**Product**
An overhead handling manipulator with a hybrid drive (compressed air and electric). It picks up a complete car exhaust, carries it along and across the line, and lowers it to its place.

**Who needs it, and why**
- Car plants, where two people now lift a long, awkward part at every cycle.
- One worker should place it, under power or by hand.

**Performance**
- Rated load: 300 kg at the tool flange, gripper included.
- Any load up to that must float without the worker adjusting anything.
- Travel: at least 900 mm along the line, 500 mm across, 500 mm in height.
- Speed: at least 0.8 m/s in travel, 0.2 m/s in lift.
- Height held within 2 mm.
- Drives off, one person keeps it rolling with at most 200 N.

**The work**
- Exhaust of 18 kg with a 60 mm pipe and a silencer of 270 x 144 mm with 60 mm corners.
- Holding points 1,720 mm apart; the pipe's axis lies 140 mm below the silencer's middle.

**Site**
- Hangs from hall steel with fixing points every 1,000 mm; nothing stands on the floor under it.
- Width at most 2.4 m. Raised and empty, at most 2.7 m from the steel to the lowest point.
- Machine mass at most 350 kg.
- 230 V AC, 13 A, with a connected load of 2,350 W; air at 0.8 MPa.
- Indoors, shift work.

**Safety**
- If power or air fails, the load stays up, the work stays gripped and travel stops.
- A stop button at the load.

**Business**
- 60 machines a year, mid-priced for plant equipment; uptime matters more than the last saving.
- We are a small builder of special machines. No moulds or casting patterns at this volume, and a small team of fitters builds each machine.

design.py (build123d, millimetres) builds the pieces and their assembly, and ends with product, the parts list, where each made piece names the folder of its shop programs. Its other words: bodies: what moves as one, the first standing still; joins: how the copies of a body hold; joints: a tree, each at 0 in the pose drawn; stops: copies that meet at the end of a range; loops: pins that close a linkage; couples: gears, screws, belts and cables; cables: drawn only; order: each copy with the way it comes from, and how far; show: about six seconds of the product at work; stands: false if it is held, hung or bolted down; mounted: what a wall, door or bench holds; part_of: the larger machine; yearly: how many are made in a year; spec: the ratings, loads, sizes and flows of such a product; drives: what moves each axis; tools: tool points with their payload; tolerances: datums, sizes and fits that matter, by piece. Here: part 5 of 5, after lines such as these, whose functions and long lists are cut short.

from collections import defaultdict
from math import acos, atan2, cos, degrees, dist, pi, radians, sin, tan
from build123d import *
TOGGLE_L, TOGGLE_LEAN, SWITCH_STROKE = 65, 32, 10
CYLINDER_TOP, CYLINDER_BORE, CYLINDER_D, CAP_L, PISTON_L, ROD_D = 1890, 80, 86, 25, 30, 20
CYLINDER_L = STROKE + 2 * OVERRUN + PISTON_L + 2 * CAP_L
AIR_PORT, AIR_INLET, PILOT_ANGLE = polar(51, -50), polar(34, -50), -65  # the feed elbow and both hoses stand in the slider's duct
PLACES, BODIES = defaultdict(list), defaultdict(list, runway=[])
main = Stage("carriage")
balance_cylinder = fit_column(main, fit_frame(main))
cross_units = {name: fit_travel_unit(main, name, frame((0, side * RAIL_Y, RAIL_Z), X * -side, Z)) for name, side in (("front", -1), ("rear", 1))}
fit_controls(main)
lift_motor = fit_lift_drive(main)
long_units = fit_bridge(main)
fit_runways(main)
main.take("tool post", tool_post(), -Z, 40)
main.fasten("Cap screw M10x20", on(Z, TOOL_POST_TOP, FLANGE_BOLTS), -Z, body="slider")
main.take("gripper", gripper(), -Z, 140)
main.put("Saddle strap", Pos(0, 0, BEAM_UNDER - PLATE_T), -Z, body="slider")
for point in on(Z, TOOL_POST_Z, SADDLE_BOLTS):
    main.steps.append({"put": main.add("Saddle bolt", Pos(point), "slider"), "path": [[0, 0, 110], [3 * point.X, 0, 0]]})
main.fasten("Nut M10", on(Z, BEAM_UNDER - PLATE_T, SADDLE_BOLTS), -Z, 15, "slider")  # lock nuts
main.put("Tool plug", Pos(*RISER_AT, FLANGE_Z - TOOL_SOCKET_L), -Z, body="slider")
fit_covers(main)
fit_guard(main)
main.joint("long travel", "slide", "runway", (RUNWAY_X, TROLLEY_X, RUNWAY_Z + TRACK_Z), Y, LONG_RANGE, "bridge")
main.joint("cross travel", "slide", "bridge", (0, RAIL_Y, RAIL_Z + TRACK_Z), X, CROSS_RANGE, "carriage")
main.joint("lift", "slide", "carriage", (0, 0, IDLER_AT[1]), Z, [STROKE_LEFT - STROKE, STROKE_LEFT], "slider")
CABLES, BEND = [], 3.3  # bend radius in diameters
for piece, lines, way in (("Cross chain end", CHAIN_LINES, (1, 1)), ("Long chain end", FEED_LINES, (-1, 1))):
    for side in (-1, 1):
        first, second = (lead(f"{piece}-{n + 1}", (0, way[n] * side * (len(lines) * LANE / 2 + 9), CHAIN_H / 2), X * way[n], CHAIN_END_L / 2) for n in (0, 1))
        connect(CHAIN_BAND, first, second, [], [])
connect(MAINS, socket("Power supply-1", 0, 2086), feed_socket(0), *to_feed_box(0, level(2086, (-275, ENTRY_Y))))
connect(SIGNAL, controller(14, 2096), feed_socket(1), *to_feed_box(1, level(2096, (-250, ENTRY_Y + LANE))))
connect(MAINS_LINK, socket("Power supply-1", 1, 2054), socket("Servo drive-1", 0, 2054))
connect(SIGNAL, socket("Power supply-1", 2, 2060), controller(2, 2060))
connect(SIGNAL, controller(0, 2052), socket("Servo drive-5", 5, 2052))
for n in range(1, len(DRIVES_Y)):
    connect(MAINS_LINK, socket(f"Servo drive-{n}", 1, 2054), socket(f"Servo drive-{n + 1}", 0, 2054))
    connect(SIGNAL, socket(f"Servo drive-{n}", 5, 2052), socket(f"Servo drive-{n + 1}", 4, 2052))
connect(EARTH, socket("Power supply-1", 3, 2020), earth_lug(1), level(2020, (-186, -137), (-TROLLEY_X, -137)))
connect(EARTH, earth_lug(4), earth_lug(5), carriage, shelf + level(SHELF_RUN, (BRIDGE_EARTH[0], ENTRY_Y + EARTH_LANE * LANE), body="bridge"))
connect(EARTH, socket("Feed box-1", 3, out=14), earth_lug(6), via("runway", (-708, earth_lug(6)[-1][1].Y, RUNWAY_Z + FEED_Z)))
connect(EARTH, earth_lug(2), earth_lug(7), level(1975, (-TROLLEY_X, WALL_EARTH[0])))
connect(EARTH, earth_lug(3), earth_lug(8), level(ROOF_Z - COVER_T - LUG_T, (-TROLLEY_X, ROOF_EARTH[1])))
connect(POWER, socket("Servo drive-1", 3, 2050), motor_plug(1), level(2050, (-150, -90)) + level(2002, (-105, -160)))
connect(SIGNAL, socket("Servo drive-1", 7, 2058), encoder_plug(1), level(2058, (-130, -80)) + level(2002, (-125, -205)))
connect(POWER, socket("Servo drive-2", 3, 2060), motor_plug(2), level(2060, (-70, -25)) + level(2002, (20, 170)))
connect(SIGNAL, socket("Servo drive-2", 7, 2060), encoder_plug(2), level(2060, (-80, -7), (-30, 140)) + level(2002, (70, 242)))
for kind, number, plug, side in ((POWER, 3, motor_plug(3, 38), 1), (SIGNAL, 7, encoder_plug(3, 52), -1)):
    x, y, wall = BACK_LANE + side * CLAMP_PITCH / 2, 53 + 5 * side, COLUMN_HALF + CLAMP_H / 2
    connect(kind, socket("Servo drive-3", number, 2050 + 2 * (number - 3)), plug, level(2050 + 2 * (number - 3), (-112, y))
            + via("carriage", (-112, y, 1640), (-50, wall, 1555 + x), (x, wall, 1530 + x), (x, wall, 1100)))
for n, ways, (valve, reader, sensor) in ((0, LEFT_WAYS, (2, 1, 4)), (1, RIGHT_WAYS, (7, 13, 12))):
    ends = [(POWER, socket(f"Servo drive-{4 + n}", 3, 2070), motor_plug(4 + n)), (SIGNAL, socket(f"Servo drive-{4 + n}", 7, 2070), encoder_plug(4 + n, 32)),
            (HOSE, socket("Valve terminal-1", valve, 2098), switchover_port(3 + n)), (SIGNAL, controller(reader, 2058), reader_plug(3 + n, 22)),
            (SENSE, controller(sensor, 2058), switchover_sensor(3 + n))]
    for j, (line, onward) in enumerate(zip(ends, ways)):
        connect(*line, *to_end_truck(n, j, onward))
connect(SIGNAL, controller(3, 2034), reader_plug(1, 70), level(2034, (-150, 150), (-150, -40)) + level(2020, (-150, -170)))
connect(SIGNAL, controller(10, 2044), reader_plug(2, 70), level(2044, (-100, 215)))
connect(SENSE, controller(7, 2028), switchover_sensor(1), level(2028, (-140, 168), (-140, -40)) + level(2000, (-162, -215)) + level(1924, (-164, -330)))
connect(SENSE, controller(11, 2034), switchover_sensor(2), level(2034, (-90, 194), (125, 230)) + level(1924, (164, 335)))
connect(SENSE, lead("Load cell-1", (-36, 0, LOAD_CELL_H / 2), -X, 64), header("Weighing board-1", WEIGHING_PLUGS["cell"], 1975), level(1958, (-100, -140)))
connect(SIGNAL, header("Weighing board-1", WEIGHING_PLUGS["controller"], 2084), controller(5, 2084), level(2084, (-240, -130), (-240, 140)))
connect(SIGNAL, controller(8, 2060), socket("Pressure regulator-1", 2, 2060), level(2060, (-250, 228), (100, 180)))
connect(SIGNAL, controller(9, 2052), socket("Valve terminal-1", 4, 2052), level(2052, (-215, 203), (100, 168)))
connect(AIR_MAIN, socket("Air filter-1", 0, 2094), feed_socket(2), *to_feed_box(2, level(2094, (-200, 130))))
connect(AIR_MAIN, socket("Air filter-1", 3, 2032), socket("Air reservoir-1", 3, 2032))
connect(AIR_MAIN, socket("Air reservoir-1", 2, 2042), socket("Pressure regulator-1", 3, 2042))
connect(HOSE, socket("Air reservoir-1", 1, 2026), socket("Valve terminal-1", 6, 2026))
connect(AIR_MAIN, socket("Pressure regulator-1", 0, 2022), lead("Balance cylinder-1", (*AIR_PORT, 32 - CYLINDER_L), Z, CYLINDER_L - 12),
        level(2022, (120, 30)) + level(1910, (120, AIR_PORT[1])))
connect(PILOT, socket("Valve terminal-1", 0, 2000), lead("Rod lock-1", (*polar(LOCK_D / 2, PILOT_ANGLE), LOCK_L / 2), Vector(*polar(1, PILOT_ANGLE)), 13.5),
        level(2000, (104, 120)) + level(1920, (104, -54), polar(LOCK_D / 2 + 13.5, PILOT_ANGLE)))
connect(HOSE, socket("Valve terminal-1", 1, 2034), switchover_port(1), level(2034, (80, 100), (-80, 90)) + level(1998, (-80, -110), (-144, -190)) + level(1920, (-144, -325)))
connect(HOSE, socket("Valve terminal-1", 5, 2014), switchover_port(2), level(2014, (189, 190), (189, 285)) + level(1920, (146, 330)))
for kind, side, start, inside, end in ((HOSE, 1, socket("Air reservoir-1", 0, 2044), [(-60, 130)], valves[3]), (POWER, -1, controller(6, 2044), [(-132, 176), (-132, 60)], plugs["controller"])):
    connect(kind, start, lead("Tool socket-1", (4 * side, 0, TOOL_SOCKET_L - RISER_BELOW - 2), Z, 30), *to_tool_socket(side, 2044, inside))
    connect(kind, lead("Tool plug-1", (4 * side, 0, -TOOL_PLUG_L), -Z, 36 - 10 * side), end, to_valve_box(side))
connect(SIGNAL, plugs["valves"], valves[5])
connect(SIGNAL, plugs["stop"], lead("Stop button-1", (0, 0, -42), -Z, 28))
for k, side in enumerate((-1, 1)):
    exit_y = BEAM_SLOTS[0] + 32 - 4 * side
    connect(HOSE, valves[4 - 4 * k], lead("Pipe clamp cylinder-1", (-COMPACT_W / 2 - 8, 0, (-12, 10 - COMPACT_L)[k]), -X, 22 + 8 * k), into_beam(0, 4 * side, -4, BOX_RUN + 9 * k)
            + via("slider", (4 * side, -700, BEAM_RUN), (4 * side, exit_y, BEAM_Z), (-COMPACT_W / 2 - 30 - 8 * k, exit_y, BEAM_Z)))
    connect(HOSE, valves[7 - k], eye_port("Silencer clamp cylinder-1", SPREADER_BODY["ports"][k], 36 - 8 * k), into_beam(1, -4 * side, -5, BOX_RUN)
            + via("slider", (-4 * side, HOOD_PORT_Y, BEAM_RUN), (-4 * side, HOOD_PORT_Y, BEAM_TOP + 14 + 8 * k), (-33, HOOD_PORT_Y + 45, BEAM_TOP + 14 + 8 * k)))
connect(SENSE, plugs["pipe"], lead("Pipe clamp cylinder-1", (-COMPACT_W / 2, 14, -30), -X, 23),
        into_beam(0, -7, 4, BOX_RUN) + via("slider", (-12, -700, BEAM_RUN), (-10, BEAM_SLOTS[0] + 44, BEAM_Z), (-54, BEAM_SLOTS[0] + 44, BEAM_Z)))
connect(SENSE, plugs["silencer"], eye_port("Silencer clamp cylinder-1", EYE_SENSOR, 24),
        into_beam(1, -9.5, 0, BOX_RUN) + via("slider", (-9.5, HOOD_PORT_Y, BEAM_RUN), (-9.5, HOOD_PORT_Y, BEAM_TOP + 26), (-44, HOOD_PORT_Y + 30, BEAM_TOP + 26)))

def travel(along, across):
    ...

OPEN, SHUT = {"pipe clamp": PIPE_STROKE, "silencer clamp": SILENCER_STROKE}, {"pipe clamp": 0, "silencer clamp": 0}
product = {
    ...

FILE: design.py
    # A cabinet on the floor outside the working space is left out, and the lines end at the feed box. It holds the lockable main
    # switch and air shut-off, and takes the cell's fixed stop buttons, its guard and the key for automatic or hand work.
    # Supply rails
    #   230 V AC, 13 A: feed box, 8 mm cable 3G1.5, fuse and contactor of the power supply, then drive to drive, 7 mm cable 3G1.5.
    #   Earth goes with it to every motor, and by wires of its own to runway, bridge, control deck, cover and roof.
    #   24 V DC, 5 A: power supply to the controller, and from there with the bus to drives and brakes, readers, valves and both boards.
    #   Air, 0.8 MPa: feed box, filter, reservoir; the regulator feeds the balance cylinder, two valve terminals feed the rest at 0.6 MPa.
    # Drivers and inputs
    #   Front, rear, lift, left and right motor (2.8 A, 8.4 A peak), each with its brake: Servo drive-1 to -5, 6 mm cable 4G0.5 + 2 x 0.2.
    #   What a motor feeds back as it slows or lowers goes into its drive's 40 W braking resistor.
    #   Their encoders: the same drives, 5 mm screened cable. Four code readers: controller, 5 mm bus cable.
    #   Load cell: weighing board, then the controller's 0 to 10 V input. Four switchover sensors: controller, 3 mm lead.
    #   Rod lock and switchover valves: controller outputs. Clamp valves and clamp sensors: valve board, and the 6 mm gripper cable,
    #   which parts with its hose at the tool plug.
    #   Stops: the gripper's button over the valve board, and the cabinet's stops and guard over the 5 mm cable from the feed box, each
    #   on two channels to the controller. It sets safe torque off, opens the contactor, and drops brakes, rod lock and switchover valves,
    #   so that all four wheels bear; the jaws stay as they are. Without power they shut, and check valves hold them without air. There is no fan.
    "cables": CABLES,
    "order": main.steps,
    "show": [{"move": travel(700, 320), "seconds": 1.3},
             {"move": {"lift": -400}, "seconds": 1.6},
             {"move": OPEN, "seconds": 0.5},
             {"move": SHUT, "seconds": 0.5},
             {"move": {"lift": 0, **travel(300, -100)}, "seconds": 1.7},
             {"move": {f"{unit} switchover": SWITCH_STROKE for unit in (*cross_units, *long_units)}, "seconds": 0.4}],
    "spec": {"grams": 316000, "volts": 230, "watts": 2350,
             "flows": [{"of": "air", "bar": 7.8, "in": [*AIR_PORT, CYLINDER_TOP - CYLINDER_L + 30], "out": [*AIR_INLET, CYLINDER_TOP - CYLINDER_L + CAP_L - 2], "bore": 4}]},
    # With the screws tight, the reamer is run through both pieces before their dowels go in.
    "tolerances": {"together": [["Column", "Gusset"], ["Column", "Roller block"], ["Slider", "Rack"]]},
    "stands": False,
    "mounted": [f"Ceiling plate-{k + 1}" for k in range(len(PLACES["Ceiling plate"]))],
    "part_of": "overhead crane track",
}
